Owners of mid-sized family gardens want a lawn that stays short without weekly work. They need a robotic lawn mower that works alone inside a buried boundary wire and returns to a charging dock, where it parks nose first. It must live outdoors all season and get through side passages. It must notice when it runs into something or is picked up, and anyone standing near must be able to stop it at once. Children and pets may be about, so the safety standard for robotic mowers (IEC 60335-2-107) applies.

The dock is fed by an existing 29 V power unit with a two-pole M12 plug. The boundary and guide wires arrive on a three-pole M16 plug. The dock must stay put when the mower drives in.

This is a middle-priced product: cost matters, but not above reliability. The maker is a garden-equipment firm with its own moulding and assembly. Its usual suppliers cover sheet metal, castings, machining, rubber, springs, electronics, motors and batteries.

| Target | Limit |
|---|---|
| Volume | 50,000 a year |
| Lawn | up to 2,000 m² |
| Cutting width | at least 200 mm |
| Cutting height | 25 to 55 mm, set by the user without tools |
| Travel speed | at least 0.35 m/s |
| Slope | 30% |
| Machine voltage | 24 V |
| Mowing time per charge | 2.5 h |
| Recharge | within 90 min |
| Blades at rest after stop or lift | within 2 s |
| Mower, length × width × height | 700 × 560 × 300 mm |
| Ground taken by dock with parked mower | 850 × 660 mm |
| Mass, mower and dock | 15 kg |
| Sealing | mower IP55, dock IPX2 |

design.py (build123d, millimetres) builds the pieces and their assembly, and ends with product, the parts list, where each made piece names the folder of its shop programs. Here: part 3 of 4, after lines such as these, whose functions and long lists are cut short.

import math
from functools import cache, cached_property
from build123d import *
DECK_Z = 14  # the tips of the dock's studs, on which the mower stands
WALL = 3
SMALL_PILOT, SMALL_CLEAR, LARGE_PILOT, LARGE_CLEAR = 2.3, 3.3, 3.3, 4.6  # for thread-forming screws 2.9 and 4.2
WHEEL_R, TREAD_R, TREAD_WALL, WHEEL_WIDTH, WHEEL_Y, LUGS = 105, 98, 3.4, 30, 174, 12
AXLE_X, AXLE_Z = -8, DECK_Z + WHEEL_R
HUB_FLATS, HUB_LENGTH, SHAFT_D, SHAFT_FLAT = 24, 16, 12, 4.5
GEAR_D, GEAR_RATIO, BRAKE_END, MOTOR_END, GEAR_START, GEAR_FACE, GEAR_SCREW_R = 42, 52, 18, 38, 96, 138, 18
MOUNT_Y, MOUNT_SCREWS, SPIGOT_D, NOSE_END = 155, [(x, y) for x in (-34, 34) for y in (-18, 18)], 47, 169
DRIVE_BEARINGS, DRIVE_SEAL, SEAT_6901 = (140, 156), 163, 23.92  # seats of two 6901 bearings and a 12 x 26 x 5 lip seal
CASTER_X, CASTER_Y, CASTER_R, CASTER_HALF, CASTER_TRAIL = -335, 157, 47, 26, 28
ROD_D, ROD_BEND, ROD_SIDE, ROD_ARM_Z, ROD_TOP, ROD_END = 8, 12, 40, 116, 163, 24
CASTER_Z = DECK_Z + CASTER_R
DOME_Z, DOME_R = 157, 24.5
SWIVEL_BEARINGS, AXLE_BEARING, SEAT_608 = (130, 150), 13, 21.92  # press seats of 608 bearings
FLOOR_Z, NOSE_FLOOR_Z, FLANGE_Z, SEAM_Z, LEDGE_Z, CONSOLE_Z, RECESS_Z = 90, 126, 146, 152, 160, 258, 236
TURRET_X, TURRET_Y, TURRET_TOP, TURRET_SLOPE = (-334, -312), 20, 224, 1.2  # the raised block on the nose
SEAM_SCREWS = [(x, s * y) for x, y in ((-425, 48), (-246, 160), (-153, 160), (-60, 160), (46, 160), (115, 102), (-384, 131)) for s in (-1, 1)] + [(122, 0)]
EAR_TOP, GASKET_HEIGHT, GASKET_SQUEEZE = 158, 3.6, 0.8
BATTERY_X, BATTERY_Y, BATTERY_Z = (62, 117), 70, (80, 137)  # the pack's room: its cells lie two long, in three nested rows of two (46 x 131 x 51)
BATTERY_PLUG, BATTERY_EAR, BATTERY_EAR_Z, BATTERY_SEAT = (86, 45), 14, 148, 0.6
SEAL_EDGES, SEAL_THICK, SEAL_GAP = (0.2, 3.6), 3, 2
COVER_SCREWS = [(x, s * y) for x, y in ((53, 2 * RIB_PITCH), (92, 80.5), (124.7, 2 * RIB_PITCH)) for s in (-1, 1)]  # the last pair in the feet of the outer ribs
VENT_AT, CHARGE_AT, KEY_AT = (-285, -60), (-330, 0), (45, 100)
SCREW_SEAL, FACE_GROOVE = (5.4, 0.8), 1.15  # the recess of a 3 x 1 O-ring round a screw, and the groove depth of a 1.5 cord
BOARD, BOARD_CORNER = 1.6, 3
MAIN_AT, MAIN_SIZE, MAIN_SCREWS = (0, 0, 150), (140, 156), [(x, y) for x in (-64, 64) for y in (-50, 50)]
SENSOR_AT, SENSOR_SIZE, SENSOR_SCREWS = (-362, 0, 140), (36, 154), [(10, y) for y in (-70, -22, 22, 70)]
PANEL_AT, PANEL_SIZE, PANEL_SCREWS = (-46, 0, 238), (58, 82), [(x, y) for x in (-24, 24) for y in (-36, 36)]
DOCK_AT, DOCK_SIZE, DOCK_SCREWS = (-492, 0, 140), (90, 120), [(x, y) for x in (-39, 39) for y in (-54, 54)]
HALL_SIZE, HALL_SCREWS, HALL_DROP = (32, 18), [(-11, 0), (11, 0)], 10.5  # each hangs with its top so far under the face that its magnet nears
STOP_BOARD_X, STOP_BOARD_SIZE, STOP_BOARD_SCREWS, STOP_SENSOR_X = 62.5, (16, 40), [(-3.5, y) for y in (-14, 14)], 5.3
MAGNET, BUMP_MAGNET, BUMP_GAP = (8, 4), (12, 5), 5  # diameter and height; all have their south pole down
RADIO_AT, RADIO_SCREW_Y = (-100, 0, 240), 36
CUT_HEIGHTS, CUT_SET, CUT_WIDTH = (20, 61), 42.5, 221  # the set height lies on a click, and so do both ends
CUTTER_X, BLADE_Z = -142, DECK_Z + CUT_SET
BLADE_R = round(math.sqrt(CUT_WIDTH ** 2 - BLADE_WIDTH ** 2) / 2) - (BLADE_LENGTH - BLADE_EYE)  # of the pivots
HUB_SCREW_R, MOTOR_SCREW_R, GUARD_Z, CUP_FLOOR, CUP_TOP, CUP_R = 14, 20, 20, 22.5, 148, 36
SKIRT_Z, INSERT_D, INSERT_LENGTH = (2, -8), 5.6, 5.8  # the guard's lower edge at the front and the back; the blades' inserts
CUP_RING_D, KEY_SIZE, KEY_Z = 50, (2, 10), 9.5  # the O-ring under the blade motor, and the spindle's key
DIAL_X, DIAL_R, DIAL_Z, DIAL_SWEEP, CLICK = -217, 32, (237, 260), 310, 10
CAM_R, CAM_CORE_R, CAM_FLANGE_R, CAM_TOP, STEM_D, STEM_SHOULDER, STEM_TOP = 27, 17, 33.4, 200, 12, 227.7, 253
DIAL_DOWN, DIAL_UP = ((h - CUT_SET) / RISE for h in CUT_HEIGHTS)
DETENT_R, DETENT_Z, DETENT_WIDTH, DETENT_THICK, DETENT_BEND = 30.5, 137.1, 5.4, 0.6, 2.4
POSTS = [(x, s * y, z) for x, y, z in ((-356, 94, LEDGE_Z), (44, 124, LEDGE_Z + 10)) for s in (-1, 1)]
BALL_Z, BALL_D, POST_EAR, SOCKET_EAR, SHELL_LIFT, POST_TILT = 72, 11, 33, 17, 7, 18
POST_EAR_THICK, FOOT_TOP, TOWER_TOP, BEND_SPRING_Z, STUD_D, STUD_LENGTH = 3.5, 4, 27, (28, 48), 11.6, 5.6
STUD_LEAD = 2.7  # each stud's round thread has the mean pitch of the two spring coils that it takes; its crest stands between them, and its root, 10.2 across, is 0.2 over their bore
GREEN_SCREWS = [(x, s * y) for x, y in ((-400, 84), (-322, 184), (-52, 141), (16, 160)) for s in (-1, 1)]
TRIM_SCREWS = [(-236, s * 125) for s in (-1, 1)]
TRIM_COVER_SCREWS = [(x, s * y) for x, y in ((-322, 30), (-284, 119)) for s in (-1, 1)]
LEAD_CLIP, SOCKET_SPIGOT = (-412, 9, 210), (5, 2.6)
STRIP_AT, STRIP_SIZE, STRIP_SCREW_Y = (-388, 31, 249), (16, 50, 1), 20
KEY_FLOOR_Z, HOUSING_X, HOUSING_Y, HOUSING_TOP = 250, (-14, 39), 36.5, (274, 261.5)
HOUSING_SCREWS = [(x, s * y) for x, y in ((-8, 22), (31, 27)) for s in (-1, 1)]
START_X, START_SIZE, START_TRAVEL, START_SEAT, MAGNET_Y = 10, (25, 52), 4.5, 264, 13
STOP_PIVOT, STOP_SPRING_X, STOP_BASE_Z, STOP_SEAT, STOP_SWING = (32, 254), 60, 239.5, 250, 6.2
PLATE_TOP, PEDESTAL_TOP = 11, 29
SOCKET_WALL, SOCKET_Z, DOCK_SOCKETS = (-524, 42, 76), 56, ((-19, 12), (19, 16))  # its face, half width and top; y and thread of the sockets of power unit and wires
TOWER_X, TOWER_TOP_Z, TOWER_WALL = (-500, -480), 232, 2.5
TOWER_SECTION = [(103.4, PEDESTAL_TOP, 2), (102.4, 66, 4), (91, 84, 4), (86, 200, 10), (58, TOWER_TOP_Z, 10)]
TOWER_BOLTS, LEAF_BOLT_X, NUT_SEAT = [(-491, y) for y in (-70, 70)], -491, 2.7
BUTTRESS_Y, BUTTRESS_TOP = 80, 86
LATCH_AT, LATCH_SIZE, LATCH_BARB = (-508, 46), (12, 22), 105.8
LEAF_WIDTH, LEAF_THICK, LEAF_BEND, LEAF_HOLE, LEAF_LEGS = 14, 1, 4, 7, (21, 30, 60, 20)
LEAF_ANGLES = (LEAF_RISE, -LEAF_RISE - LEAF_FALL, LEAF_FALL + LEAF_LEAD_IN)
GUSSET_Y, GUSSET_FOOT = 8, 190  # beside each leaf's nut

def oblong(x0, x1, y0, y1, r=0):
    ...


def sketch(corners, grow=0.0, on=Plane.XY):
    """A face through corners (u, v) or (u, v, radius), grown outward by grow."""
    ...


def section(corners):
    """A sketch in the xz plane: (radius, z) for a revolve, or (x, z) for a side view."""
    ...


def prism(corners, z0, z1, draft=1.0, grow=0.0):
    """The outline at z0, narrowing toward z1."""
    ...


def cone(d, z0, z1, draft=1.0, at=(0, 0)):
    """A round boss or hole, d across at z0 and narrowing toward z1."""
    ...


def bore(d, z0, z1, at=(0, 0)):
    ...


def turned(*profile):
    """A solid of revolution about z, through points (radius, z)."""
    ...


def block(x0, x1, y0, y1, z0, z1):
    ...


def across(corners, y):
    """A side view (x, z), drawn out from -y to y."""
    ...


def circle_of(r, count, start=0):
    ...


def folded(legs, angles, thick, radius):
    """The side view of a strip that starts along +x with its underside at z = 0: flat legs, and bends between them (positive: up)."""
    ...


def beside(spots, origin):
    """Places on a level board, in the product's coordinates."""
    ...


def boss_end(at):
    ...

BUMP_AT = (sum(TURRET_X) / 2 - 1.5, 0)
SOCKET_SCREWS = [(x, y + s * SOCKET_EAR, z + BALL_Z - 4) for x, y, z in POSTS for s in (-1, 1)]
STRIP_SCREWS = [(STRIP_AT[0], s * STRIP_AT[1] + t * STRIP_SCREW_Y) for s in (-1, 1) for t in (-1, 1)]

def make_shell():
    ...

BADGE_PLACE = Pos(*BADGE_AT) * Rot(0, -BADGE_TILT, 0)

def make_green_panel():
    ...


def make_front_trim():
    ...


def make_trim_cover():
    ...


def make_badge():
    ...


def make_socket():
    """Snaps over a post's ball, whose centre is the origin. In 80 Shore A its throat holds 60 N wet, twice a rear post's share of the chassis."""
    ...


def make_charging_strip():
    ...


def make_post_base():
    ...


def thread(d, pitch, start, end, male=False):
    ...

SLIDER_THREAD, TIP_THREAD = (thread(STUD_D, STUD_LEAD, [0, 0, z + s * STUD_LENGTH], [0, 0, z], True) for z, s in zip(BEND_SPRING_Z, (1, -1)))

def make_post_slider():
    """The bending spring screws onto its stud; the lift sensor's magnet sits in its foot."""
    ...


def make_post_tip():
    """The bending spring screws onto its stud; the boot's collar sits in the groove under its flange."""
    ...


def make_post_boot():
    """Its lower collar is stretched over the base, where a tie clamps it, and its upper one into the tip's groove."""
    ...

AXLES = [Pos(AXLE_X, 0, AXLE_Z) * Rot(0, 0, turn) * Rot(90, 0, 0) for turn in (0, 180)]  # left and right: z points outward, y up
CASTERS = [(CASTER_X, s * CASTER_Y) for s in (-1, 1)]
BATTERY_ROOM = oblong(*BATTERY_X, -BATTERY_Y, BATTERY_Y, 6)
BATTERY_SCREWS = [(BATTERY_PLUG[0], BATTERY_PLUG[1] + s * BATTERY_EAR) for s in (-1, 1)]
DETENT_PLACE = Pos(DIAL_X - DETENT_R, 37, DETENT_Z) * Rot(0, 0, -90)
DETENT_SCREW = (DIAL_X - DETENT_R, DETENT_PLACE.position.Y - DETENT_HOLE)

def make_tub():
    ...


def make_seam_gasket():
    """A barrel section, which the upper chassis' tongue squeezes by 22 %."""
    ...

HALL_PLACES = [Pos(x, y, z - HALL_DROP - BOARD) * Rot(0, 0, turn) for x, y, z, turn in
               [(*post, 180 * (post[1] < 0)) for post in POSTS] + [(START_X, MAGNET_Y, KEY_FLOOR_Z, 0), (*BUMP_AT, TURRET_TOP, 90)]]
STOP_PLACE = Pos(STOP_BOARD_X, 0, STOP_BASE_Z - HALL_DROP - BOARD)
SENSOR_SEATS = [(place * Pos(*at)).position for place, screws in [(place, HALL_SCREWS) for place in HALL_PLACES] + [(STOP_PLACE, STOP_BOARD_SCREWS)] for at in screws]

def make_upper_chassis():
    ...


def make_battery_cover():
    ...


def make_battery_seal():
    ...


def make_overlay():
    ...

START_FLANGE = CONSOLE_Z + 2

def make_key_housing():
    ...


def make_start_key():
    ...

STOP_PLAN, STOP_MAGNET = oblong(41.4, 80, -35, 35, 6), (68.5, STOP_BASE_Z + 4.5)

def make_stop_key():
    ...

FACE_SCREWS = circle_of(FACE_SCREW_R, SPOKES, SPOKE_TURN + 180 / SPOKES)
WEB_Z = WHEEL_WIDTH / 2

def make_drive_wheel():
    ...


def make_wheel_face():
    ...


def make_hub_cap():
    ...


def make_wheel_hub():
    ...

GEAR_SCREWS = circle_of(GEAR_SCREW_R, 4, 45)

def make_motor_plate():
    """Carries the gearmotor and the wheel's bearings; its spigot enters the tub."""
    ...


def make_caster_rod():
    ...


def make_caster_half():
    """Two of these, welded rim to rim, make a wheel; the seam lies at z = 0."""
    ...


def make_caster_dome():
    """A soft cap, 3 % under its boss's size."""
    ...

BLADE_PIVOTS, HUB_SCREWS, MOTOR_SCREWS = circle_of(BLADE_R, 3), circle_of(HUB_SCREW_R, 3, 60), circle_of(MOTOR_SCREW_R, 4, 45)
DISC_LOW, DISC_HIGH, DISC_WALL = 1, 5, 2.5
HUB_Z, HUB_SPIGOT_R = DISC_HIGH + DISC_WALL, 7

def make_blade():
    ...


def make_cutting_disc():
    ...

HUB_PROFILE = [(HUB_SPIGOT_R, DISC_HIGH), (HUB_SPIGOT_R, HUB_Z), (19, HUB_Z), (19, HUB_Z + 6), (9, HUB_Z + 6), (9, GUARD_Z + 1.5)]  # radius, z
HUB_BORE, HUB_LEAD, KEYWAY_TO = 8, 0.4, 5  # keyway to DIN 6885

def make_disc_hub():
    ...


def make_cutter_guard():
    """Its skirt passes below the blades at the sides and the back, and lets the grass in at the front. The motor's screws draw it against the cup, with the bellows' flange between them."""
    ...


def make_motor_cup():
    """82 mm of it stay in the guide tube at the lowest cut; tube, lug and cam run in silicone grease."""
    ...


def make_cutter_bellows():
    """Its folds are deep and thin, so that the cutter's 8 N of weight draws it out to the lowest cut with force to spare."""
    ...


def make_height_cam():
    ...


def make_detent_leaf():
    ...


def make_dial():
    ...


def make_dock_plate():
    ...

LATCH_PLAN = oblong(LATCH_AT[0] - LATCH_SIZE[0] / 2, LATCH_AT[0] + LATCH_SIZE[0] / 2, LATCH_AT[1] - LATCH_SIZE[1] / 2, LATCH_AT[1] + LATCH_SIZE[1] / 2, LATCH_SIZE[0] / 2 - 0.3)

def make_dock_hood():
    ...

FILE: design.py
def make_dock_tower():
    """A tray that stands on edge: its back faces the mower, and the hood snaps over it."""
    (x0, x1), (x, z), wall = TOWER_X, LATCH_AT, TOWER_WALL
    outline = [(-y, v, r) for y, v, r in TOWER_SECTION[::-1]] + TOWER_SECTION
    tray = Plane.YZ * prism(outline, x0, x1, 1)
    with BuildPart() as tower:
        add([tray, block(x0, x1, -100, 100, PEDESTAL_TOP, PEDESTAL_TOP + 1), block(x0, x1, -50, 50, TOWER_TOP_Z - 1, TOWER_TOP_Z + 1.2)])
        add([Pos(0, s * STRIP_AT[1]) * block(x0, x1, -LEAF_WIDTH / 2 - 0.3, LEAF_WIDTH / 2 + 0.3, TOWER_TOP_Z, TOWER_TOP_Z + 2) for s in (-1, 1)], mode=Mode.SUBTRACT)
        add(Plane.YZ * prism(outline, x0, x1 - wall, 1, -wall), mode=Mode.SUBTRACT)
        add([Plane.YZ * prism(oblong(s * BUTTRESS_Y - 1.5, s * BUTTRESS_Y + 1.5, PEDESTAL_TOP + 1, BUTTRESS_TOP + 40), x1 - wall + 0.5, x0) for s in (-1, 1)])
        gusset = across([(x1 - 1, GUSSET_FOOT), (x1 - 1, TOWER_TOP_Z - 1), (x0 + 1, TOWER_TOP_Z - 1), (x0 + 1, TOWER_TOP_Z - 10), (x1 - 4, GUSSET_FOOT)], 60)
        add([(Plane.YZ * prism(oblong(y - 1, y + 1, GUSSET_FOOT, TOWER_TOP_Z), x1 - 1, x0)).intersect(gusset).solid() for y in (s * STRIP_AT[1] + t * GUSSET_Y for s in (-1, 1) for t in (-1, 1))])
        arm = Plane.YZ * prism(oblong(100.6, 102.8, z - 12, z + 12), x0 + 1, x - 9)
        lead_in = Solid.extrude(sketch([(LATCH_BARB, z - 3), (102.6, z + 11), (110, z + 11), (110, z - 3)], on=Plane.YZ.offset(x - 10)), (20, 0, 0))
        button = (Pos(0, 0, -0.3) * (Plane.XZ * prism(LATCH_PLAN, 102, LATCH_BARB, 1, -0.1))).mirror(Plane.XZ).cut(lead_in)
        add([shape for half in (arm, button) for shape in (half, half.mirror(Plane.XZ))])
        for u, v in DOCK_SCREWS:
            add(Plane.YZ * cone(7.4, x1 - wall, DOCK_AT[0], 1, (v, DOCK_AT[2] + u)))
            add(Plane.YZ * bore(SMALL_PILOT, DOCK_AT[0], x1 - wall, (v, DOCK_AT[2] + u)), mode=Mode.SUBTRACT)
        add([bore(4.4, PEDESTAL_TOP, PEDESTAL_TOP + 4, at) for at in TOWER_BOLTS] + [bore(3.3, TOWER_TOP_Z - 4, TOWER_TOP_Z, (LEAF_BOLT_X, s * STRIP_AT[1])) for s in (-1, 1)], mode=Mode.SUBTRACT)
    return tower.part


def make_contact_leaf():
    """Drawn as the docked mower holds it up against its preload, LEAF_FREE: the crown presses on the middle of the charging strip with 4 N."""
    with BuildPart() as leaf:
        extrude(folded(LEAF_LEGS, LEAF_ANGLES, LEAF_THICK, LEAF_BEND), LEAF_WIDTH / 2, both=True)
        add(bore(SMALL_CLEAR, 0, LEAF_THICK, (LEAF_HOLE, 0)), mode=Mode.SUBTRACT)
    return leaf.part


# ---------------------------------------------------------------- boards and springs

def board(size, screws):
    with BuildPart() as bare:
        with BuildSketch():
            RectangleRounded(*size, BOARD_CORNER)
            with Locations(*screws):
                Circle(1.6, mode=Mode.SUBTRACT)
        extrude(amount=BOARD)
    return bare.part


def make_main_board():
    return board(MAIN_SIZE, MAIN_SCREWS)


def make_sensor_board():
    return board(SENSOR_SIZE, SENSOR_SCREWS)


def make_panel_board():
    return board(PANEL_SIZE, PANEL_SCREWS)


def make_hall_board():
    return board(HALL_SIZE, HALL_SCREWS)


def make_stop_board():
    return board(STOP_BOARD_SIZE, STOP_BOARD_SCREWS)


def make_dock_board():
    return board(DOCK_SIZE, DOCK_SCREWS)


SPRINGS = {  # wire, outside, active coils, free length, fitted length
    "bending": (2.2, 14.4, 5, 20.2, BEND_SPRING_Z[1] - BEND_SPRING_Z[0]), "lift": (0.8, 20, 4, 26, TOWER_TOP - 2.5 - FOOT_TOP),
    "start": (0.6, 7, 7, 22, START_SEAT + 3 - KEY_FLOOR_Z), "stop": (0.7, 7, 5, 14.5, STOP_SEAT + 1 - STOP_BASE_Z),
}


def tube(outside, inside, length):
    with BuildPart() as part:
        with BuildSketch():
            Circle(outside / 2)
            Circle(inside / 2, mode=Mode.SUBTRACT)
        extrude(amount=length)
    return part.part


def coil(name):
    wire, outside, _coils, _free, fitted = SPRINGS[name]
    return tube(outside, outside - 2 * wire, fitted)


def make_bending_spring():
    with BuildPart() as spring:
        add(coil("bending"))
        add([bore(STUD_D, z, z + STUD_LENGTH) for z in (0, SPRINGS["bending"][4] - STUD_LENGTH)], mode=Mode.SUBTRACT)
    return spring.part


def make_lift_spring():
    return coil("lift")


def make_start_spring():
    return coil("start")


def make_stop_spring():
    return coil("stop")


# ---------------------------------------------------------------- bought parts

def screw(d, length, head, height, point):
    with BuildPart() as part:
        revolve(section([(0, -length), (d / 2 - point * 0.48, -length), (d / 2, point - length), (d / 2, 0), (head / 2, 0), (head / 2, height * 0.45), (head * 0.32, height), (0, height)]), Axis.Z)
        extrude(sketch(circle_of(d * 0.38, 6), on=Plane.XY.offset(height)), -height * 0.6, mode=Mode.SUBTRACT)
    return part.part


def nut(d, flats, height):
    with BuildPart() as part:
        with BuildSketch():
            RegularPolygon(flats / 2, 6, major_radius=False)
            Circle(d / 2, mode=Mode.SUBTRACT)
        extrude(amount=height)
    return part.part


def o_ring(inside, cord):
    with BuildPart() as ring:
        Torus((inside + cord) / 2, cord / 2)
    return ring.part


def make_drive_stator():
    """With the wheel's brake at its inner end."""
    r, end = GEAR_D / 2, MOTOR_END
    with BuildPart() as stator:
        revolve(section([(0, BRAKE_END), (r, BRAKE_END), (r, GEAR_START), (16, GEAR_START), (16, GEAR_START + 0.9), (2.55, GEAR_START + 0.9), (2.55, GEAR_START - 6), (10.5, GEAR_START - 6), (10.5, end + 12), (2.55, end + 12), (2.55, end + 5), (0, end + 5)]), Axis.Z)
    return stator.part


def make_drive_rotor():
    with BuildPart() as rotor:
        add(turned((0, MOTOR_END + 5.1), (2.5, MOTOR_END + 5.1), (2.5, MOTOR_END + 14), (10, MOTOR_END + 14), (10, GEAR_START - 8), (2.5, GEAR_START - 8), (2.5, GEAR_START + 1), (4, GEAR_START + 1),
                   (4, GEAR_START + 10), (0, GEAR_START + 10)))
    return rotor.part


def make_gearbox_ring():
    r = GEAR_D / 2
    with BuildPart() as ring:
        revolve(section([(16, GEAR_START), (r, GEAR_START), (r, GEAR_FACE), (11.97, GEAR_FACE), (11.97, GEAR_FACE + 2), (9.8, GEAR_FACE + 2), (9.8, GEAR_FACE - 1), (7.55, GEAR_FACE - 1), (7.55, GEAR_FACE - 10), (16, GEAR_FACE - 10)]), Axis.Z)
        add([bore(3, GEAR_FACE - 7, GEAR_FACE, at) for at in GEAR_SCREWS], mode=Mode.SUBTRACT)
    return ring.part


HUB_SEAT = WHEEL_Y + WEB_Z - WALL - HUB_LENGTH
SHAFT_THREAD = (WHEEL_Y + WEB_Z, WHEEL_Y + WHEEL_WIDTH - 2.5)  # the nut clamps its washer on the shaft's shoulder, not on the plastic

def make_gearbox_output():
    r = SHAFT_D / 2
    with BuildPart() as output:
        revolve(section([(0, GEAR_START + 10.5), (4.1, GEAR_START + 10.5), (4.1, GEAR_START + 1), (15.5, GEAR_START + 1), (15.5, GEAR_FACE - 10.1), (7.5, GEAR_FACE - 10.1), (7.5, DRIVE_BEARINGS[0]), (r, DRIVE_BEARINGS[0]),
                         (r, SHAFT_THREAD[0] - 1.8), (r - 0.6, SHAFT_THREAD[0]), (4, SHAFT_THREAD[0]), (4, SHAFT_THREAD[1]), (0, SHAFT_THREAD[1])]), Axis.Z)
        add(block(SHAFT_FLAT, r, -r, r, HUB_SEAT, SHAFT_THREAD[0]), mode=Mode.SUBTRACT)
    return output.part


BLADE_MOTOR_Z, SPINDLE_END = CUP_FLOOR + WALL, DISC_HIGH + 0.5


def make_blade_stator():
    z = BLADE_MOTOR_Z
    with BuildPart() as stator:
        revolve(section([(4.05, z - 2), (8, z - 2), (8, z), (28.5, z), (28.5, z + 50.5), (27, z + 52), (0, z + 52), (0, z + 48), (4.05, z + 48), (4.05, z + 41), (14, z + 41), (14, z + 9), (4.05, z + 9)]), Axis.Z)
        add([bore(4, z, z + 8, at) for at in MOTOR_SCREWS], mode=Mode.SUBTRACT)
    return stator.part


def make_blade_rotor():
    z, r, shoulder, (width, length) = BLADE_MOTOR_Z, HUB_BORE / 2 - 0.01, HUB_PROFILE[-1][1], KEY_SIZE
    with BuildPart() as rotor:
        revolve(section([(0, SPINDLE_END + 9), (2, SPINDLE_END + 9), (2, SPINDLE_END), (r, SPINDLE_END), (r, shoulder), (5.5, shoulder), (5.5, z - 2.2), (4, z - 2.2), (4, z + 9.1), (13.5, z + 9.1),
                         (13.5, z + 40.9), (4, z + 40.9), (4, z + 47), (0, z + 47)]), Axis.Z)
        add(block(KEYWAY_TO - 0.2 - width, r + 1, -width / 2, width / 2, KEY_Z, KEY_Z + length), mode=Mode.SUBTRACT)
    return rotor.part


def make_blade_screw():
    with BuildPart() as part:
        add(screw(4, 6.5, 10, 2.2, 0.4))
        add(bore(6, 0, -DISC_LOW))
    return part.part


def make_blade_insert():
    """Goes in from above, so that its head lies behind the disc; its knurl melts into the hole."""
    r = INSERT_D / 2
    return turned((2, 0), (r, 0), (r, INSERT_LENGTH), (3.95, INSERT_LENGTH), (3.95, INSERT_LENGTH + 1), (2, INSERT_LENGTH + 1))


def make_battery():
    z0, z1 = BATTERY_Z
    with BuildPart() as pack:
        extrude(sketch(BATTERY_ROOM, -1, Plane.XY.offset(z0 + BATTERY_SEAT)), z1 - z0 - BATTERY_SEAT - 0.3)
        add(bore(10, z1 - 1, z1 + 13, BATTERY_PLUG))
    return pack.part


def make_battery_socket():
    """Stands on the roof of the battery's room; the pack plugs in from below."""
    roof = BATTERY_Z[1] + WALL
    with BuildPart() as socket:
        add([bore(16, roof, roof + 16), block(-4.5, 4.5, -BATTERY_EAR - 4.5, BATTERY_EAR + 4.5, BATTERY_EAR_Z, BATTERY_EAR_Z + 2)])
        add([bore(10.2, roof, roof + 12)] + [bore(SMALL_CLEAR, roof, roof + 16, (0, s * BATTERY_EAR)) for s in (-1, 1)], mode=Mode.SUBTRACT)
    return socket.part


PLUG_OUTLET = (-18, 17)


def panel_fitting(d, length, *head):
    """A threaded shank under a flange with an O-ring's groove; head: the outline on from the flange's rim."""
    r = d / 2
    return turned((0, -length), (r, -length), (r, FACE_GROOVE), (r + 2.3, FACE_GROOVE), (r + 2.3, 0), (r + 3.5, 0), (r + 3.5, 3), *head)


def dock_socket(d):
    r = d / 2
    return turned((0, -13), (r, -13), (r, 0), (r + 3.5, 0), (r + 3.5, 3), (r, 3), (r, 9), (r - 2, 9), (r - 2, 1), (0, 1))


def make_charge_plug():
    """A right-angle plug, whose coupling nut screws onto the panel socket."""
    with BuildPart() as plug:
        revolve(section([(0, 1.2), (3.9, 1.2), (3.9, 9), (6, 9), (6, 3.5), (7.5, 3.5), (7.5, PLUG_OUTLET[1] + 5.5, 1), (0, PLUG_OUTLET[1] + 5.5)]), Axis.Z)
        add(Plane.YZ * bore(8, 0, PLUG_OUTLET[0], (0, PLUG_OUTLET[1])))
    return plug.part


def make_lead_clip():
    with BuildPart() as clip:
        add([block(-4, 4, -LEAD_CLIP[1], 4, -1.5, 0), Plane.YZ * bore(8, -4, 4, (-LEAD_CLIP[1], -4))])
        add([bore(SMALL_CLEAR, -1.5, 0), Plane.YZ * bore(5, -4, 4, (-LEAD_CLIP[1], -4))], mode=Mode.SUBTRACT)
    return clip.part


def make_radio():
    with BuildPart() as radio:
        add([block(-15, 15, -30, 30, -9, 0), block(-6, 6, -RADIO_SCREW_Y - 5, RADIO_SCREW_Y + 5, -2, 0)])
        add([bore(SMALL_CLEAR, -2, 0, (0, s * RADIO_SCREW_Y)) for s in (-1, 1)], mode=Mode.SUBTRACT)
    return radio.part


if __name__ == "__main__":
    flip, gx, (kx, ky) = Rot(180, 0, 0), CHARGE_AT[0], KEY_AT
    cutter, dial_axis, wheels = Pos(CUTTER_X, 0, BLADE_Z), Pos(DIAL_X, 0, 0), [axle * Pos(0, 0, WHEEL_Y) for axle in AXLES]
    swivels, posts = [Pos(x, y, 0) for x, y in CASTERS], [Pos(*post) for post in POSTS]
    rollers = [swivel * Pos(CASTER_TRAIL, 0, CASTER_Z) * Rot(turn, 0, 0) for swivel in swivels for turn in (90, -90)]
    bearings = [swivel * Pos(0, 0, z) for swivel in swivels for z in SWIVEL_BEARINGS] + [roller * Pos(0, 0, AXLE_BEARING) for roller in rollers]
    retainers = [swivel * Pos(0, 0, SWIVEL_BEARINGS[1] + 7) for swivel in swivels] + [roller * Pos(0, 0, AXLE_BEARING + 7) for roller in rollers[1::2]]
    drive_seats = [axle * Pos(0, 0, z) for axle in AXLES for z in DRIVE_BEARINGS]
    blades = [cutter * Rot(0, 0, 120 * k) * Pos(BLADE_R, 0, 0) for k in range(3)]
    dock_board = Pos(*DOCK_AT) * Rot(0, -90, 0)
    leaves = [Pos(LEAF_BOLT_X - LEAF_HOLE, s * STRIP_AT[1], TOWER_TOP_Z) for s in (-1, 1)]
    nose_floor, cover_z, seal_sink = NOSE_FLOOR_Z + WALL, BATTERY_Z[0] - SEAL_GAP - WALL, SCREW_SEAL[1] / 2
    power_port, wires_port = (Pos(SOCKET_WALL[0] - 0.15, y, SOCKET_Z) * Rot(0, -90, 0) for y, _d in DOCK_SOCKETS)
    behind_wall, key_port = Pos(0, 0, -WALL - 0.3) * flip, Pos(kx, ky, FLOOR_Z) * flip
    vent_port, charge_port = (Pos(*at, NOSE_FLOOR_Z) * flip for at in (VENT_AT, CHARGE_AT))
    sealed_screws = [Pos(x, y, KEY_FLOOR_Z - seal_sink) for x, y in HOUSING_SCREWS] + [axle * Pos(x, y, GEAR_FACE + seal_sink) for axle in AXLES for x, y in GEAR_SCREWS]

    socket, strip, base, slider, tip, boot = make_socket(), make_charging_strip(), make_post_base(), make_post_slider(), make_post_tip(), make_post_boot()
    bending_spring, lift_spring, leaf, blade, blade_screw = make_bending_spring(), make_lift_spring(), make_contact_leaf(), make_blade(), make_blade_screw()
    wheel, face, cap, hub, motor_plate = make_drive_wheel(), make_wheel_face(), make_hub_cap(), make_wheel_hub(), make_motor_plate()
    stator, rotor, gear_ring, gear_output = make_drive_stator(), make_drive_rotor(), make_gearbox_ring(), make_gearbox_output()
    rod, half, dome = make_caster_rod(), make_caster_half(), make_caster_dome()
    inner_608, outer_608, inner_6901, outer_6901 = tube(12.5, 8, 7), tube(22, 12.6, 7), tube(15.8, 12, 6), tube(24, 15.9, 6)
    hall_board, wide_washer = make_hall_board(), tube(9, 3.2, 0.8)
    thrust_sleeve, axle_sleeve = tube(11, 8.05, SWIVEL_BEARINGS[0] - ROD_ARM_Z - ROD_BEND), tube(11, 8.05, ROD_SIDE - ROD_BEND - AXLE_BEARING - 7)  # the rod's two shoulders
    spacer, axle_spacer, boot_tie = tube(11, 8.05, SWIVEL_BEARINGS[1] - SWIVEL_BEARINGS[0] - 7), tube(11, 8.05, 2 * AXLE_BEARING), tube(51.8, 49.6, 3.6)
    retainer, lip_seal, washer, insert, magnet = tube(12.4, 8, 1), tube(26, 12, 5), tube(16, 8.4, 1.6), make_blade_insert(), bore(MAGNET[0], 0, MAGNET[1])
    short, small, large, seam = screw(2.9, 6.5, 5.5, 2.4, 2.3), screw(2.9, 9.5, 5.5, 2.4, 2.3), screw(4.2, 13, 8, 3.5, 3.4), screw(4.2, 16, 8, 3.5, 3.4)
    m3, m4_short, m4, mount_ring = screw(3, 8, 5.7, 1.65, 0.4), screw(4, 8, 7.6, 2.2, 0.5), screw(4, 12, 7.6, 2.2, 0.5), o_ring(SPIGOT_D, 2)
    m3_long, m3_nut, m4_nut, m8_nut, m12_nut, m16_nut = screw(3, 10, 5.7, 1.65, 0.4), nut(3, 5.5, 4), nut(4, 7, 5), nut(8, 13, 9.2), nut(12, 18, 6), nut(16, 24, 8)
    in_groove, m12_ring, screw_ring = Pos(0, 0, FACE_GROOVE / 2), o_ring(13, 1.5), o_ring(3, 1)

    assembly = Compound(children=[
        make_dock_plate(),  # Dock plate-1
        make_dock_tower(),  # Dock tower-1
        make_dock_hood(),  # Dock hood-1
        dock_board * make_dock_board(),  # Dock board-1
        *[place * leaf for place in leaves],  # Contact leaf
        *[dock_board * Pos(x, y, BOARD) * small for x, y in DOCK_SCREWS],  # Dock board screw
        *[place * Pos(LEAF_HOLE, 0, LEAF_THICK) * m3_long for place in leaves],  # Leaf bolt
        *[place * Pos(LEAF_HOLE, 0, -NUT_SEAT) * flip * m3_nut for place in leaves],  # Leaf nut
        *[Pos(x, y, PEDESTAL_TOP - WALL) * flip * m4 for x, y in TOWER_BOLTS],  # Dock bolt
        *[Pos(x, y, PEDESTAL_TOP + NUT_SEAT) * m4_nut for x, y in TOWER_BOLTS],  # Dock nut
        power_port * dock_socket(DOCK_SOCKETS[0][1]),  # Dock socket-1
        power_port * behind_wall * m12_nut,  # Socket nut-1
        wires_port * dock_socket(DOCK_SOCKETS[1][1]),  # Wire socket-1
        wires_port * behind_wall * m16_nut,  # Wire socket nut-1

        make_tub(),  # Tub-1
        make_seam_gasket(),  # Seam gasket-1
        make_upper_chassis(),  # Upper chassis-1
        *[Pos(x, y, EAR_TOP) * seam for x, y in SEAM_SCREWS],  # Seam screw
        make_battery(),  # Battery-1
        Pos(*BATTERY_PLUG) * make_battery_socket(),  # Battery socket-1
        *[Pos(x, y, BATTERY_EAR_Z + 2) * small for x, y in BATTERY_SCREWS],  # Battery socket screw
        Pos(0, 0, BATTERY_Z[0] - SEAL_GAP) * make_battery_seal(),  # Battery seal-1
        make_battery_cover(),  # Battery cover-1
        *[Pos(x, y, cover_z) * flip * large for x, y in COVER_SCREWS],  # Cover screw
        Pos(*MAIN_AT) * make_main_board(),  # Main board-1
        Pos(*SENSOR_AT) * make_sensor_board(),  # Sensor board-1
        Pos(*PANEL_AT) * make_panel_board(),  # Panel board-1
        Pos(*RADIO_AT) * make_radio(),  # Radio module-1
        *[place * hall_board for place in HALL_PLACES],  # Hall board
        STOP_PLACE * make_stop_board(),  # Stop board-1
        *[Pos(seat) * flip * small for seat in SENSOR_SEATS],  # Sensor screw
        *[Pos(x, y, at[2] + BOARD) * small for at, screws in ((MAIN_AT, MAIN_SCREWS), (SENSOR_AT, SENSOR_SCREWS)) for x, y in beside(screws, at)],  # Board screw
        *[Pos(x, y, PANEL_AT[2]) * flip * small for x, y in beside(PANEL_SCREWS, PANEL_AT)],  # Panel board screw
        *[Pos(RADIO_AT[0], s * RADIO_SCREW_Y, RADIO_AT[2] - 2) * flip * small for s in (-1, 1)],  # Radio screw
        vent_port * panel_fitting(12, 10, (9.5, 6, 1.5), (0, 6)).cut(bore(4, -10, 4)),  # Breather vent-1
        charge_port * panel_fitting(12, 12, (6, 3), (6, 9), (4, 9), (4, 1), (0, 1)),  # Charge socket-1
        charge_port * make_charge_plug(),  # Charge plug-1
        *[port * in_groove * m12_ring for port in (vent_port, charge_port)],  # Port O-ring
        *[Pos(x, y, nose_floor) * m12_nut for x, y in (VENT_AT, CHARGE_AT)],  # Port nut
        key_port * panel_fitting(16, 13, (5, 3), (5, -12), (0, -12)).fuse(bore(12, -30, -13)),  # Key socket-1
        key_port * in_groove * o_ring(17, 1.5),  # Key O-ring-1
        Pos(kx, ky, FLOOR_Z + WALL) * m16_nut,  # Key nut-1
        key_port * turned((0, -11.9), (5, -11.9), (5, 3), (10, 3), (10, 7), (4, 8), (4, 14), (8, 16, 1), (8, 18, 1), (0, 18)),  # Safety key-1

        Pos(0, 0, CONSOLE_Z) * make_overlay(),  # Overlay-1
        make_key_housing(),  # Key housing-1
        make_start_key(),  # Start key-1
        make_stop_key(),  # Stop key-1
        Pos(START_X, 0, KEY_FLOOR_Z) * make_start_spring(),  # Start spring-1
        Pos(STOP_SPRING_X, 0, STOP_BASE_Z) * make_stop_spring(),  # Stop spring-1
        *[Pos(x, s * MAGNET_Y, z + 0.2) * magnet for x, z, s in ((START_X, KEY_FLOOR_Z + START_TRAVEL, 1), (*STOP_MAGNET, -1), (*STOP_MAGNET, 1))],  # Key magnet
        *[Pos(x, y, KEY_FLOOR_Z - WALL) * flip * small for x, y in HOUSING_SCREWS],  # Housing screw
        *[place * screw_ring for place in sealed_screws],  # Screw O-ring

        *[axle * motor_plate for axle in AXLES],  # Motor plate
        *[axle * stator for axle in AXLES],  # Drive motor
        *[axle * rotor for axle in AXLES],  # Drive rotor
        *[axle * gear_ring for axle in AXLES],  # Gearbox ring
        *[axle * gear_output for axle in AXLES],  # Gearbox output
        *[seat * outer_6901 for seat in drive_seats],  # Wheel bearing outer
        *[seat * inner_6901 for seat in drive_seats],  # Wheel bearing inner
        *[axle * Pos(0, 0, DRIVE_SEAL) * lip_seal for axle in AXLES],  # Lip seal
        *[axle * Pos(0, 0, MOUNT_Y - 0.75) * mount_ring for axle in AXLES],  # Mount O-ring
        *[axle * Pos(x, y, GEAR_FACE + WALL) * m3 for axle in AXLES for x, y in GEAR_SCREWS],  # Gearbox screw
        *[axle * Pos(x, y, MOUNT_Y + WALL) * large for axle in AXLES for x, y in MOUNT_SCREWS],  # Mount screw
        *[axle * Pos(0, 0, HUB_SEAT) * hub for axle in AXLES],  # Wheel hub
        *[place * wheel for place in wheels],  # Drive wheel
        *[place * face for place in wheels],  # Wheel face
        *[place * cap for place in wheels],  # Hub cap
        *[place * Pos(x, y, WEB_Z - WALL) * flip * small for place in wheels for x, y in FACE_SCREWS],  # Face screw
        *[place * Pos(0, 0, WEB_Z) * washer for place in wheels],  # Wheel washer
        *[place * Pos(0, 0, WEB_Z + 1.6) * m8_nut for place in wheels],  # Wheel nut

        *[swivel * rod for swivel in swivels],  # Caster rod
        *[roller * half for roller in rollers],  # Caster half
        *[swivel * Pos(0, 0, DOME_Z) * dome for swivel in swivels],  # Caster dome
        *[place * outer_608 for place in bearings],  # Caster bearing outer
        *[place * inner_608 for place in bearings],  # Caster bearing inner
        *[swivel * Pos(0, 0, SWIVEL_BEARINGS[0] + 7) * spacer for swivel in swivels],  # Swivel spacer
        *[swivel * Pos(0, 0, ROD_ARM_Z + ROD_BEND) * thrust_sleeve for swivel in swivels],  # Thrust sleeve
        *[roller * Pos(0, 0, AXLE_BEARING + 7) * axle_sleeve for roller in rollers[::2]],  # Axle sleeve
        *[roller * Pos(0, 0, -AXLE_BEARING) * axle_spacer for roller in rollers[::2]],  # Axle spacer
        *[place * retainer for place in retainers],  # Retainer

        dial_axis * make_height_cam(),  # Height cam-1
        dial_axis * make_dial(),  # Dial-1
        dial_axis * Pos(0, 0, STEM_TOP - 10) * cone(17.6, 4, 0).cut(cone(16.42, 4, 0)),  # Dial clip-1
        dial_axis * Pos(0, 0, STEM_SHOULDER + 2) * o_ring(STEM_D, 2),  # Dial O-ring-1
        DETENT_PLACE * make_detent_leaf(),  # Detent leaf-1
        Pos(*DETENT_SCREW, DETENT_Z + DETENT_THICK) * short,  # Detent screw-1
        cutter * make_motor_cup(),  # Motor cup-1
        cutter * make_cutter_guard(),  # Cutter guard-1
        Pos(CUTTER_X, 0, 0) * make_cutter_bellows(),  # Cutter bellows-1
        Pos(CUTTER_X, 0, NOSE_FLOOR_Z - 5.5) * tube(98.6, 96.4, 3.6),  # Bellows tie-1
        cutter * Pos(0, 0, BLADE_MOTOR_Z - FACE_GROOVE / 2) * o_ring(CUP_RING_D, 1.5),  # Cup O-ring-1
        cutter * make_blade_stator(),  # Blade motor-1
        cutter * make_blade_rotor(),  # Blade rotor-1
        *[cutter * Pos(x, y, GUARD_Z) * flip * m4 for x, y in MOTOR_SCREWS],  # Motor screw
        cutter * Pos(KEYWAY_TO - 0.2, 0, KEY_Z) * block(-KEY_SIZE[0], 0, -KEY_SIZE[0] / 2, KEY_SIZE[0] / 2, 0, KEY_SIZE[1]),  # Spindle key-1
        cutter * make_disc_hub(),  # Disc hub-1
        cutter * Pos(0, 0, DISC_HIGH - 1) * tube(12, 4.3, 1),  # Spindle washer-1
        cutter * Pos(0, 0, DISC_HIGH - 1) * flip * m4_short,  # Spindle screw-1
        cutter * make_cutting_disc(),  # Cutting disc-1
        *[cutter * Pos(x, y, DISC_HIGH) * flip * m4_short for x, y in HUB_SCREWS],  # Disc screw
        *[place * Pos(0, 0, DISC_LOW) * insert for place in blades],  # Blade insert
        *[place * blade for place in blades],  # Blade
        *[place * flip * blade_screw for place in blades],  # Blade screw

        *[post * base for post in posts],  # Post base
        *[post * Pos(s * POST_EAR, 0, POST_EAR_THICK) * small for post in posts for s in (-1, 1)],  # Post screw
        *[post * slider for post in posts],  # Post slider
        *[post * Pos(0, 0, 0.2) * magnet for post in posts],  # Lift magnet
        *[post * Pos(0, 0, FOOT_TOP) * lift_spring for post in posts],  # Lift spring
        *[post * Pos(0, 0, BEND_SPRING_Z[0]) * bending_spring for post in posts],  # Bending spring
        *[post * tip for post in posts],  # Post tip
        *[post * boot for post in posts],  # Post boot
        *[post * Pos(0, 0, 7) * boot_tie for post in posts],  # Boot tie

        make_shell(),  # Shell-1
        make_green_panel(),  # Green panel-1
        make_front_trim(),  # Front trim-1
        make_trim_cover(),  # Trim cover-1
        BADGE_PLACE * make_badge(),  # Badge-1
        Pos(*BUMP_AT, TURRET_TOP + BUMP_GAP) * bore(BUMP_MAGNET[0], 0, BUMP_MAGNET[1]),  # Bump magnet-1
        *[Pos(*at, boss_end(at) - 2.5) * flip * small for at in GREEN_SCREWS + TRIM_SCREWS + TRIM_COVER_SCREWS],  # Shell screw
        *[post * Pos(0, 0, BALL_Z) * socket for post in posts],  # Socket
        *[Pos(x, y, z - SOCKET_SPIGOT[1]) * flip * wide_washer for x, y, z in SOCKET_SCREWS],  # Socket washer
        *[Pos(x, y, z - SOCKET_SPIGOT[1] - 0.8) * flip * small for x, y, z in SOCKET_SCREWS],  # Socket screw
        *[Pos(STRIP_AT[0], s * STRIP_AT[1], STRIP_AT[2]) * strip for s in (-1, 1)],  # Charging strip
        *[Pos(x, y, STRIP_AT[2] + STRIP_SIZE[2]) * small for x, y in STRIP_SCREWS],  # Strip screw
        Pos(*LEAD_CLIP) * make_lead_clip(),  # Lead clip-1
        Pos(*LEAD_CLIP) * flip * Pos(0, 0, 1.5) * small,  # Clip screw-1
    ])

    def c(name, *numbers):
        """Copies by their numbers."""
        return [f"{name}-{k}" for k in numbers]

    def n(name, count):
        return c(name, *range(1, count + 1))

    def put(copies, way, travel, **words):
        return {"put": copies if isinstance(copies, list) else [copies], "from": way, "travel": travel, **words}

    DARK, BLACK, GREY, GREEN, LIGHT = "#37373a plastic", "#1c1c1f plastic", "#77777c plastic", "#8fdc1e plastic", "#cdd2d2 plastic"
    MADE = {
        "Dock plate": ("PP-GF30", "#27272a plastic"), "Dock tower": ("ASA", DARK), "Dock hood": ("ASA", DARK), "Contact leaf": ("stainless spring steel 301", "nickel"),
        "Dock board": ("FR4", "green plastic"), "Main board": ("FR4", "green plastic"), "Sensor board": ("FR4", "green plastic"), "Panel board": ("FR4", "green plastic"),
        "Hall board": ("FR4", "green plastic"), "Stop board": ("FR4", "green plastic"),
        "Tub": ("PC-ABS", BLACK), "Upper chassis": ("PC-ABS", "#2b2b30 plastic"), "Seam gasket": ("silicone", "white rubber"), "Battery cover": ("PC-ABS", BLACK), "Battery seal": ("foam", "black rubber"),
        "Overlay": ("PET", "#5a5a5e plastic"), "Key housing": ("ASA", DARK), "Start key": ("ASA", DARK), "Stop key": ("ASA", "#e01e32 plastic"),
        "Start spring": ("stainless steel 304", "stainless steel"), "Stop spring": ("stainless steel 304", "stainless steel"),
        "Motor plate": ("PA6-GF30", BLACK), "Wheel hub": ("sintered stainless steel", "stainless steel"), "Drive wheel": ("PP", BLACK), "Wheel face": ("ASA", LIGHT), "Hub cap": ("ASA", LIGHT),
        "Caster rod": ("stainless steel 304", "stainless steel"), "Caster half": ("PP", BLACK), "Caster dome": ("rubber EPDM", "black rubber"),
        "Height cam": ("acetal (POM)", "white plastic"), "Dial": ("ASA", DARK), "Detent leaf": ("stainless spring steel 301", "stainless steel"), "Motor cup": ("PP-GF30", BLACK), "Cutter guard": ("PP-GF30", BLACK),
        "Cutter bellows": ("rubber EPDM", "black rubber"), "Disc hub": ("aluminium 6061-T6", "aluminium"), "Cutting disc": ("PA6-GF30", BLACK), "Blade": ("stainless steel 420", "stainless steel"),
        "Post base": ("PA6-GF30", BLACK), "Post slider": ("PA6-GF30", "white plastic"), "Lift spring": ("stainless steel 304", "stainless steel"),
        "Bending spring": ("stainless steel 304", "stainless steel"), "Post tip": ("PA6-GF30", BLACK), "Post boot": ("rubber EPDM", "black rubber"),
        "Shell": ("ASA", DARK), "Green panel": ("ASA", GREEN), "Front trim": ("ASA", GREY), "Trim cover": ("ASA", GREY), "Badge": ("ASA", GREEN), "Socket": ("rubber EPDM", "black rubber"),
        "Charging strip": ("brass C260", "nickel"),
    }
    # Every machine screw that enters a tapped hole has a locking patch; the nuts on bolts and axles have nylon inserts.
    STANDARD = {
        "TAPPING 2.9x6.5": ("Detent screw",), "TAPPING 4.2x13": ("Cover screw", "Mount screw"), "TAPPING 4.2x16": ("Seam screw",),
        "TAPPING 2.9x9.5": ("Dock board screw", "Board screw", "Panel board screw", "Sensor screw", "Radio screw", "Housing screw", "Face screw", "Post screw", "Shell screw", "Socket screw", "Strip screw", "Clip screw", "Battery socket screw"),
        "ISO7380 M3x8": ("Gearbox screw",), "ISO7380 M3x10": ("Leaf bolt",), "ISO7380 M4x8": ("Disc screw", "Spindle screw"), "ISO7380 M4x12": ("Dock bolt", "Motor screw"), "ISO10511 M3": ("Leaf nut",), "ISO10511 M4": ("Dock nut",),
        "ISO7040 M8": ("Wheel nut",), "ISO7089 M8": ("Wheel washer",), "ISO4035 M12x1.5": ("Port nut", "Socket nut"), "ISO4035 M16x1.5": ("Key nut", "Wire socket nut"), "MAGNET 8x4": ("Key magnet", "Lift magnet"), "MAGNET 12x5": ("Bump magnet",),
        "ORING 47x2": ("Mount O-ring",), "ORING 12x2": ("Dial O-ring",), "ORING 17x1.5": ("Key O-ring",), "ORING 13x1.5": ("Port O-ring",), "ORING 3x1": ("Screw O-ring",), "ORING 50x1.5": ("Cup O-ring",),
    }
    GEARMOTOR, BLADE_MOTOR = "brushless motor 24 V 20 W 1900 rpm with Hall sensors and fitted planetary gearbox 52:1, 42 mm, and brake 0.1 N m that springs shut without current", "brushless motor 24 V 45 W 2800 rpm with Hall sensors, sealed shaft end"
    KEY, PANEL_SOCKET = "safety key with socket 30 V 10 A", "panel socket M12, 2 poles, 30 V 5 A, IP67"
    pieces = {name: {"folder": name.lower().replace(" ", "_"), "material": material, "finish": finish} for name, (material, finish) in MADE.items()}
    pieces |= {name: {"bought": standard} for standard, names in STANDARD.items() for name in names}
    pieces |= {
        "Drive motor": {"bought": GEARMOTOR, "material": "steel", "finish": "zinc steel", "grams": 348},
        "Drive rotor": {"bought": GEARMOTOR, "material": "steel", "finish": "steel", "grams": 73},
        "Gearbox ring": {"bought": GEARMOTOR, "material": "steel", "finish": "steel", "grams": 190, "threads": [thread(3, 0.5, [x, y, GEAR_FACE], [x, y, GEAR_FACE - 7]) for x, y in GEAR_SCREWS]},
        "Gearbox output": {"bought": GEARMOTOR, "material": "steel", "finish": "steel", "grams": 170, "threads": [thread(8, 1.25, [0, 0, SHAFT_THREAD[1]], [0, 0, SHAFT_THREAD[0]], True)]},
        "Blade motor": {"bought": BLADE_MOTOR, "material": "aluminium", "finish": "aluminium", "grams": 330, "threads": [thread(4, 0.7, [x, y, BLADE_MOTOR_Z], [x, y, BLADE_MOTOR_Z + 8]) for x, y in MOTOR_SCREWS]},
        "Blade rotor": {"bought": BLADE_MOTOR, "material": "steel", "finish": "steel", "grams": 130, "threads": [thread(4, 0.7, [0, 0, SPINDLE_END], [0, 0, SPINDLE_END + 9])]},
        "Spindle key": {"bought": "parallel key DIN 6885 B 2 x 2 x 10", "material": "steel", "finish": "steel", "grams": 0.3},
        "Spindle washer": {"bought": "wide washer 4.3 x 12 x 1", "material": "stainless steel", "finish": "stainless steel", "grams": 0.8},
        "Socket washer": {"bought": "wide washer 3.2 x 9 x 0.8", "material": "stainless steel", "finish": "stainless steel", "grams": 0.35},
        "Blade screw": {"bought": "shoulder screw M4, shoulder 6 x 1, with locking patch", "material": "stainless steel", "finish": "stainless steel", "grams": 2, "threads": [thread(4, 0.7, [0, 0, -DISC_LOW], [0, 0, -6.5], True)]},
        "Blade insert": {"bought": "headed heat-set insert M4 x 5.8, knurl 6.3 for a 5.6 hole", "material": "brass", "finish": "brass", "grams": 1.1, "threads": [thread(4, 0.7, [0, 0, 0], [0, 0, INSERT_LENGTH + 1])]},
        "Lip seal": {"bought": "radial shaft seal 12 x 26 x 5", "material": "rubber NBR", "finish": "black rubber", "grams": 3},
        **{name: {"bought": f"spacer sleeve 8 x 11 x {length}", "material": "stainless steel 304", "finish": "stainless steel", "grams": round(length * 0.35, 1)}
           for name, length in (("Axle spacer", 26), ("Swivel spacer", 13), ("Axle sleeve", 8), ("Thrust sleeve", 2))},
        # The plugs of these two come with the power unit and the wires, and neither fits the other's socket.
        "Dock socket": {"bought": PANEL_SOCKET, "material": "PA6", "finish": BLACK, "grams": 6, "threads": [thread(12, 1.5, [0, 0, 0], [0, 0, -13], True)]},
        "Wire socket": {"bought": "panel socket M16, 3 poles, 60 V 5 A, IP67", "material": "PA6", "finish": BLACK, "grams": 10, "threads": [thread(16, 1.5, [0, 0, 0], [0, 0, -13], True)]},
        "Charge socket": {"bought": PANEL_SOCKET, "material": "PA6", "finish": BLACK, "grams": 6, "threads": [thread(12, 1.5, [0, 0, 0], [0, 0, -12], True), thread(12, 1, [0, 0, 9], [0, 0, 3], True)]},
        "Charge plug": {"bought": "right-angle plug M12, 2 poles, 30 V 5 A, IP67", "material": "PA6", "finish": BLACK, "grams": 8, "threads": [thread(12, 1, [0, 0, 3.5], [0, 0, 9])]},
        "Battery socket": {"bought": "panel connector, 3 poles, 30 V 15 A, with flange", "material": "PA6", "finish": BLACK, "grams": 6},
        "Lead clip": {"bought": "P-clip for a 5 mm lead", "material": "PA6", "finish": BLACK, "grams": 0.5},
        "Dial clip": {"bought": "spring ring clip for a 16 mm knob hub", "material": "spring steel", "finish": "stainless steel", "grams": 1},
        "Boot tie": {"bought": "cable tie clamp 3.6 x 200", "material": "PA6", "finish": BLACK, "grams": 1},
        "Bellows tie": {"bought": "cable tie clamp 3.6 x 370", "material": "PA6", "finish": BLACK, "grams": 1.5},
        "Retainer": {"bought": "push-on retaining clip for 8 mm rod", "material": "spring steel", "finish": "stainless steel", "grams": 0.5},
        "Battery": {"bought": "lithium-ion battery pack 24 V 4.0 Ah, 12 cells 18650, with protection board and thermistor", "material": "ABS", "finish": "#2456a8 plastic", "grams": 680},
        "Radio module": {"bought": "4G and GPS module 5 V 2 W with antennas", "material": "ABS", "finish": "grey plastic", "grams": 35},
        "Breather vent": {"bought": "membrane vent M12", "material": "PA6", "finish": "grey plastic", "grams": 3, "threads": [thread(12, 1.5, [0, 0, 0], [0, 0, -10], True)]},
        "Key socket": {"bought": KEY, "material": "PA6", "finish": BLACK, "grams": 12, "threads": [thread(16, 1.5, [0, 0, 0], [0, 0, -13], True)]},
        "Safety key": {"bought": KEY, "material": "PA6", "finish": "red plastic", "grams": 6},
    }
    for name, size, weights in (("Caster", "608-2RS, 8 x 22 x 7", (4, 8)), ("Wheel", "6901-2RS, 12 x 24 x 6", (3.5, 7.5))):
        pieces |= {f"{name} bearing {ring}": {"bought": f"ball bearing {size}", "material": "bearing steel", "finish": "steel", "grams": grams} for ring, grams in zip(("inner", "outer"), weights)}
    for name in ("Contact leaf", "Detent leaf"):
        pieces[name]["flexible"] = True

    pieces["Post slider"]["threads"], pieces["Post tip"]["threads"] = [SLIDER_THREAD], [TIP_THREAD]
    pieces["Bending spring"]["threads"] = [thread(STUD_D, STUD_LEAD, [0, 0, 0], [0, 0, SPRINGS["bending"][4]])]
    pieces["Disc hub"]["threads"] = [thread(4, 0.7, [x, y, HUB_Z], [x, y, HUB_Z + 6]) for x, y in HUB_SCREWS]

    RUN = 160  # as far as the drive wheels stay on the plate
    X, Y, UP, DOWN, BACK = [1, 0, 0], [0, 1, 0], [0, 0, 1], [0, 0, -1], [-1, 0, 0]
    bodies = {
        "dock": ["Dock plate-1"],
        "chassis": ["Tub-1", "Seam gasket-1", "Upper chassis-1", *n("Seam screw", len(SEAM_SCREWS)), "Battery-1", "Battery socket-1", *n("Battery socket screw", 2), "Battery seal-1", "Battery cover-1", *n("Cover screw", len(COVER_SCREWS)), "Main board-1", "Sensor board-1", "Panel board-1",
                    "Radio module-1", *n("Hall board", len(HALL_PLACES)), "Stop board-1", *n("Sensor screw", len(SENSOR_SEATS)), *n("Board screw", 8), *n("Panel board screw", 4), *n("Radio screw", 2),
                    "Breather vent-1", "Charge socket-1", "Charge plug-1", *n("Port O-ring", 2), *n("Port nut", 2), "Key socket-1", "Key O-ring-1", "Key nut-1", "Safety key-1", *n("Screw O-ring", 12),
                    "Overlay-1", "Key housing-1", "Start spring-1", "Stop spring-1", *n("Housing screw", 4), *n("Motor plate", 2), *n("Drive motor", 2), *n("Gearbox ring", 2), *n("Wheel bearing outer", 4), *n("Lip seal", 2),
                    *n("Mount O-ring", 2), *n("Gearbox screw", 8), *n("Mount screw", 8), *n("Caster dome", 2), *n("Caster bearing outer", 4), "Dial O-ring-1", "Detent leaf-1", "Detent screw-1", "Cutter bellows-1",
                    "Bellows tie-1", *n("Boot tie", 4), *n("Post base", 4), *n("Post screw", 8), *n("Lift spring", 4), *n("Post boot", 4)],
        "start key": ["Start key-1", "Key magnet-1"], "stop key": ["Stop key-1", *c("Key magnet", 2, 3)],
        "dial": ["Height cam-1", "Dial-1", "Dial clip-1"], "cutter": ["Motor cup-1", "Cutter guard-1", "Cup O-ring-1", "Blade motor-1", *n("Motor screw", 4)],
        "disc": ["Blade rotor-1", "Spindle key-1", "Disc hub-1", "Spindle washer-1", "Spindle screw-1", "Cutting disc-1", *n("Disc screw", 3), *n("Blade insert", 3), *n("Blade screw", 3)],
        **{f"blade {k}": c("Blade", k) for k in (1, 2, 3)},
        "sliders": [*n("Post slider", 4), *n("Lift magnet", 4), *n("Bending spring", 4)],
        "shell": ["Shell-1", "Green panel-1", "Front trim-1", "Trim cover-1", "Badge-1", "Bump magnet-1", *n("Shell screw", 14), *n("Socket", 4), *n("Socket washer", 8), *n("Socket screw", 8), *n("Charging strip", 2), *n("Strip screw", 4),
                  "Lead clip-1", "Clip screw-1"],
        **{f"post {k}": c("Post tip", k) for k in (1, 2, 3, 4)},
    }
    joints = [
        {"name": "travel", "type": "slide", "on": "dock", "moves": "chassis", "at": [AXLE_X, 0, DECK_Z], "axis": X, "range": [0, RUN], "lifts_off": True, "comes_out": True},
        {"name": "height dial", "type": "hinge", "on": "chassis", "moves": "dial", "at": [DIAL_X, 0, DIAL_Z[0]], "axis": DOWN, "range": [DIAL_DOWN, DIAL_UP], "holds_by": ["Detent leaf-1", "Height cam-1"]},
        {"name": "cutting height", "type": "slide", "on": "chassis", "moves": "cutter", "at": [CUTTER_X, 0, NOSE_FLOOR_Z], "axis": UP, "range": [h - CUT_SET for h in CUT_HEIGHTS]},
        {"name": "cutting disc", "type": "hinge", "on": "cutter", "moves": "disc", "at": [CUTTER_X, 0, BLADE_Z], "axis": DOWN},
        *[{"name": f"blade {k}", "type": "hinge", "on": "disc", "moves": f"blade {k}", "at": list(place.position), "axis": UP} for k, place in enumerate(blades, 1)],
        {"name": "start key", "type": "slide", "on": "chassis", "moves": "start key", "at": [START_X, 0, START_FLANGE], "axis": DOWN, "range": [0, START_TRAVEL]},
        {"name": "stop key", "type": "hinge", "on": "chassis", "moves": "stop key", "at": [STOP_PIVOT[0], 0, STOP_PIVOT[1]], "axis": Y, "range": [0, STOP_SWING]},
        {"name": "shell lift", "type": "slide", "on": "chassis", "moves": "sliders", "at": list(POSTS[0]), "axis": UP, "range": [0, SHELL_LIFT]},
        *[{"name": f"post {k}", "type": "hinge", "on": "sliders", "moves": f"post {k}", "at": [x, y, z + sum(BEND_SPRING_Z) / 2], "axis": Y, "range": [-POST_TILT, POST_TILT], "flexes": f"Bending spring-{k}"}
          for k, (x, y, z) in enumerate(POSTS, 1)],
        {"name": "shell float", "type": "hinge", "on": "post 1", "moves": "shell", "at": [*POSTS[0][:2], POSTS[0][2] + BALL_Z], "axis": Y, "range": [-POST_TILT, POST_TILT]},
    ]
    joins = [["Dock hood-1", "Dock tower-1", "snap"], ["Overlay-1", "Upper chassis-1", "glue"], ["Badge-1", "Trim cover-1", "glue"], ["Bump magnet-1", "Shell-1", "glue"],
             ["Dial-1", "Height cam-1", "press"], ["Dial clip-1", "Dial-1", "clamp"],
             ["Cutter bellows-1", "Tub-1", "press"], ["Bellows tie-1", "Cutter bellows-1", "clamp"], ["Battery seal-1", "Battery cover-1", "glue"],
             *[[f"Key magnet-{k}", key, "glue"] for k, key in enumerate(["Start key-1"] + ["Stop key-1"] * 2, 1)],
             *[[f"Blade insert-{k}", "Cutting disc-1", "press"] for k in (1, 2, 3)]]  # knurled, and set with heat
    for k in (1, 2, 3, 4):
        joins += [[f"{a}-{k}", f"{b}-{k}", how] for a, b, how in (("Lift magnet", "Post slider", "glue"), ("Post boot", "Post base", "press"), ("Boot tie", "Post boot", "clamp"))]
    couples, drives, drive_steps, wheel_steps, caster_steps = [], [], [], [], []
    for k, (side, s) in enumerate((("left", -1), ("right", 1)), 1):
        pair, rolling, four, out, inward = (2 * k - 1, 2 * k), (2 * k + 3, 2 * k + 4), range(4 * k - 3, 4 * k + 1), [0, s, 0], [0, -s, 0]
        face_screws = c("Face screw", *range(5 * k - 4, 5 * k + 1))
        bodies |= {
            f"{side} wheel": [*(f"{name}-{k}" for name in ("Gearbox output", "Wheel hub", "Drive wheel", "Wheel face", "Hub cap", "Wheel washer", "Wheel nut")), *c("Wheel bearing inner", *pair), *face_screws],
            f"{side} rotor": [f"Drive rotor-{k}"],
            f"{side} caster": [f"Caster rod-{k}", f"Swivel spacer-{k}", f"Thrust sleeve-{k}", f"Axle sleeve-{k}", f"Axle spacer-{k}", *c("Caster bearing inner", *pair, *rolling), *c("Retainer", k, k + 2)],
            f"{side} caster wheel": [*c("Caster half", *pair), *c("Caster bearing outer", *rolling)],
        }
        joints += [
            {"name": f"{side} wheel", "type": "hinge", "on": "chassis", "moves": f"{side} wheel", "at": [AXLE_X, s * WHEEL_Y, AXLE_Z], "axis": Y},
            {"name": f"{side} rotor", "type": "hinge", "on": "chassis", "moves": f"{side} rotor", "at": [AXLE_X, s * GEAR_START, AXLE_Z], "axis": Y},
            {"name": f"{side} swivel", "type": "hinge", "on": "chassis", "moves": f"{side} caster", "at": [CASTER_X, s * CASTER_Y, SWIVEL_BEARINGS[0]], "axis": UP},
            {"name": f"{side} caster wheel", "type": "hinge", "on": f"{side} caster", "moves": f"{side} caster wheel", "at": [CASTER_X + CASTER_TRAIL, s * CASTER_Y, CASTER_Z], "axis": Y},
        ]
        couples += [{"follows": f"{side} rotor", "drive": f"{side} wheel", "ratio": GEAR_RATIO, "between": [f"Drive rotor-{k}", f"Gearbox output-{k}"], "unit": True}]
        drives += [{"joint": f"{side} wheel", "by": [f"Drive motor-{k}", f"Drive rotor-{k}"], "rated": 3.5, "peak": 7, "speed": 220, "brake": True}]
        joins += [[f"Lip seal-{k}", f"Motor plate-{k}", "press"], [f"Hub cap-{k}", f"Wheel face-{k}", "snap"], [f"Caster dome-{k}", "Tub-1", "press"], [*c("Caster half", *pair), "weld"]]
        joins += [[clip, f"Caster rod-{k}", "clamp"] for clip in c("Retainer", k, k + 2)] + [[f"{name} sleeve-{k}", f"Caster rod-{k}", "weld"] for name in ("Thrust", "Axle")]
        for j, r in zip(pair, rolling):  # each bearing is also shut in along its axis, so its moulded seat only has to centre it
            joins += [[f"Wheel bearing outer-{j}", f"Motor plate-{k}", "press"], [f"Wheel bearing inner-{j}", f"Gearbox output-{k}", "press"], [f"Caster bearing outer-{j}", "Tub-1", "press"],
                      [f"Caster bearing outer-{r}", f"Caster half-{j}", "press"]]
        both = lambda name, j: [f"{name} bearing outer-{j}", f"{name} bearing inner-{j}"]
        # A tube backs the inboard bearing's inner ring while the shaft goes in. The shaft's thread then draws the outboard bearing on, by a tube on both its rings, and the seal follows over a sleeve.
        drive_steps += [
            {"group": f"{side} drive", "steps": [{"put": c("Motor plate", k)}, put(both("Wheel", pair[0]), inward, 15), put(c("Screw O-ring", *(j + 4 for j in four)), inward, 5),
                                                 put([f"{part}-{k}" for part in ("Drive motor", "Drive rotor", "Gearbox ring", "Gearbox output")], inward, 75), put(c("Gearbox screw", *four), out, 40),
                                                 put(both("Wheel", pair[1]), out, 50), put(f"Lip seal-{k}", out, 45), put(f"Mount O-ring-{k}", inward, 150)]},
            put(f"@{side} drive", out, 155), put(c("Mount screw", *four), out, 25)]
        wheel_steps += [put(f"Wheel hub-{k}", out, 40), {"group": f"{side} wheel", "steps": [{"put": c("Drive wheel", k)}, put(f"Wheel face-{k}", out, 25), put(face_screws, inward, 25)]},
                        put(f"@{side} wheel", out, 40), put(f"Wheel washer-{k}", out, 25), put(f"Wheel nut-{k}", out, 25), put(f"Hub cap-{k}", out, 15)]
        caster_steps += [
            put(both("Caster", pair[0]), DOWN, 20), put(f"Swivel spacer-{k}", UP, 35), put(both("Caster", pair[1]), UP, 20),
            {"group": f"{side} caster wheel", "steps": [{"put": c("Caster half", pair[0])}, put(f"Caster half-{pair[1]}", Y, 10), put(both("Caster", rolling[0]), [0, -1, 0], 20), put(f"Axle spacer-{k}", Y, 45),
                                                        put(both("Caster", rolling[1]), Y, 20)]},
            {"group": f"{side} caster", "steps": [{"put": c("Caster rod", k)}, put(f"Thrust sleeve-{k}", UP, 40), put(f"Axle sleeve-{k}", Y, 55), put(f"@{side} caster wheel", Y, 55), put(f"Retainer-{k + 2}", Y, 12)]},
            put(f"@{side} caster", DOWN, 45), put(f"Retainer-{k}", UP, 12), put(f"Caster dome-{k}", UP, 12)]

    post_steps = [step for k in (1, 2, 3, 4) for step in (
        {"group": f"post {k}", "steps": [{"put": c("Post slider", k)}, put(f"Lift magnet-{k}", DOWN, 6), put(f"Lift spring-{k}", UP, 35), put(f"Post base-{k}", UP, 40), put(f"Bending spring-{k}", UP, 10),
                                         put(f"Post tip-{k}", UP, 10), put(f"Post boot-{k}", UP, 80), {"put": c("Boot tie", k), "in_place": "tied"}]},
        put(f"@post {k}", UP, 80), put(c("Post screw", 2 * k - 1, 2 * k), UP, 80))]
    order = [
        {"put": ["Dock plate-1"]}, put(["Dock socket-1", "Wire socket-1"], BACK, 20), put(["Socket nut-1", "Wire socket nut-1"], X, 15),
        {"group": "tower", "steps": [{"put": ["Dock tower-1"]}, put(n("Contact leaf", 2), UP, 10), put(n("Leaf bolt", 2), UP, 15), put(n("Leaf nut", 2), DOWN, 12), put("Dock board-1", BACK, 20), put(n("Dock board screw", 4), BACK, 20)]},
        put("@tower", UP, 20), put(n("Dock bolt", 2), DOWN, 30), put(n("Dock nut", 2), UP, 10), put("Dock hood-1", UP, 230),
        {"group": "mower", "steps": [
            {"put": ["Tub-1"]}, put(["Key O-ring-1", *n("Port O-ring", 2)], DOWN, 40), put(["Breather vent-1", "Charge socket-1", "Key socket-1", "Safety key-1"], DOWN, 40), put([*n("Port nut", 2), "Key nut-1"], UP, 40),
            put("Battery socket-1", UP, 20), put(n("Battery socket screw", 2), UP, 20),
            put("Height cam-1", UP, 40), put("Detent leaf-1", UP, 15), put("Detent screw-1", UP, 30), put("Motor cup-1", UP, 130), put("Cup O-ring-1", UP, 130), put(["Blade motor-1", "Blade rotor-1"], UP, 130),
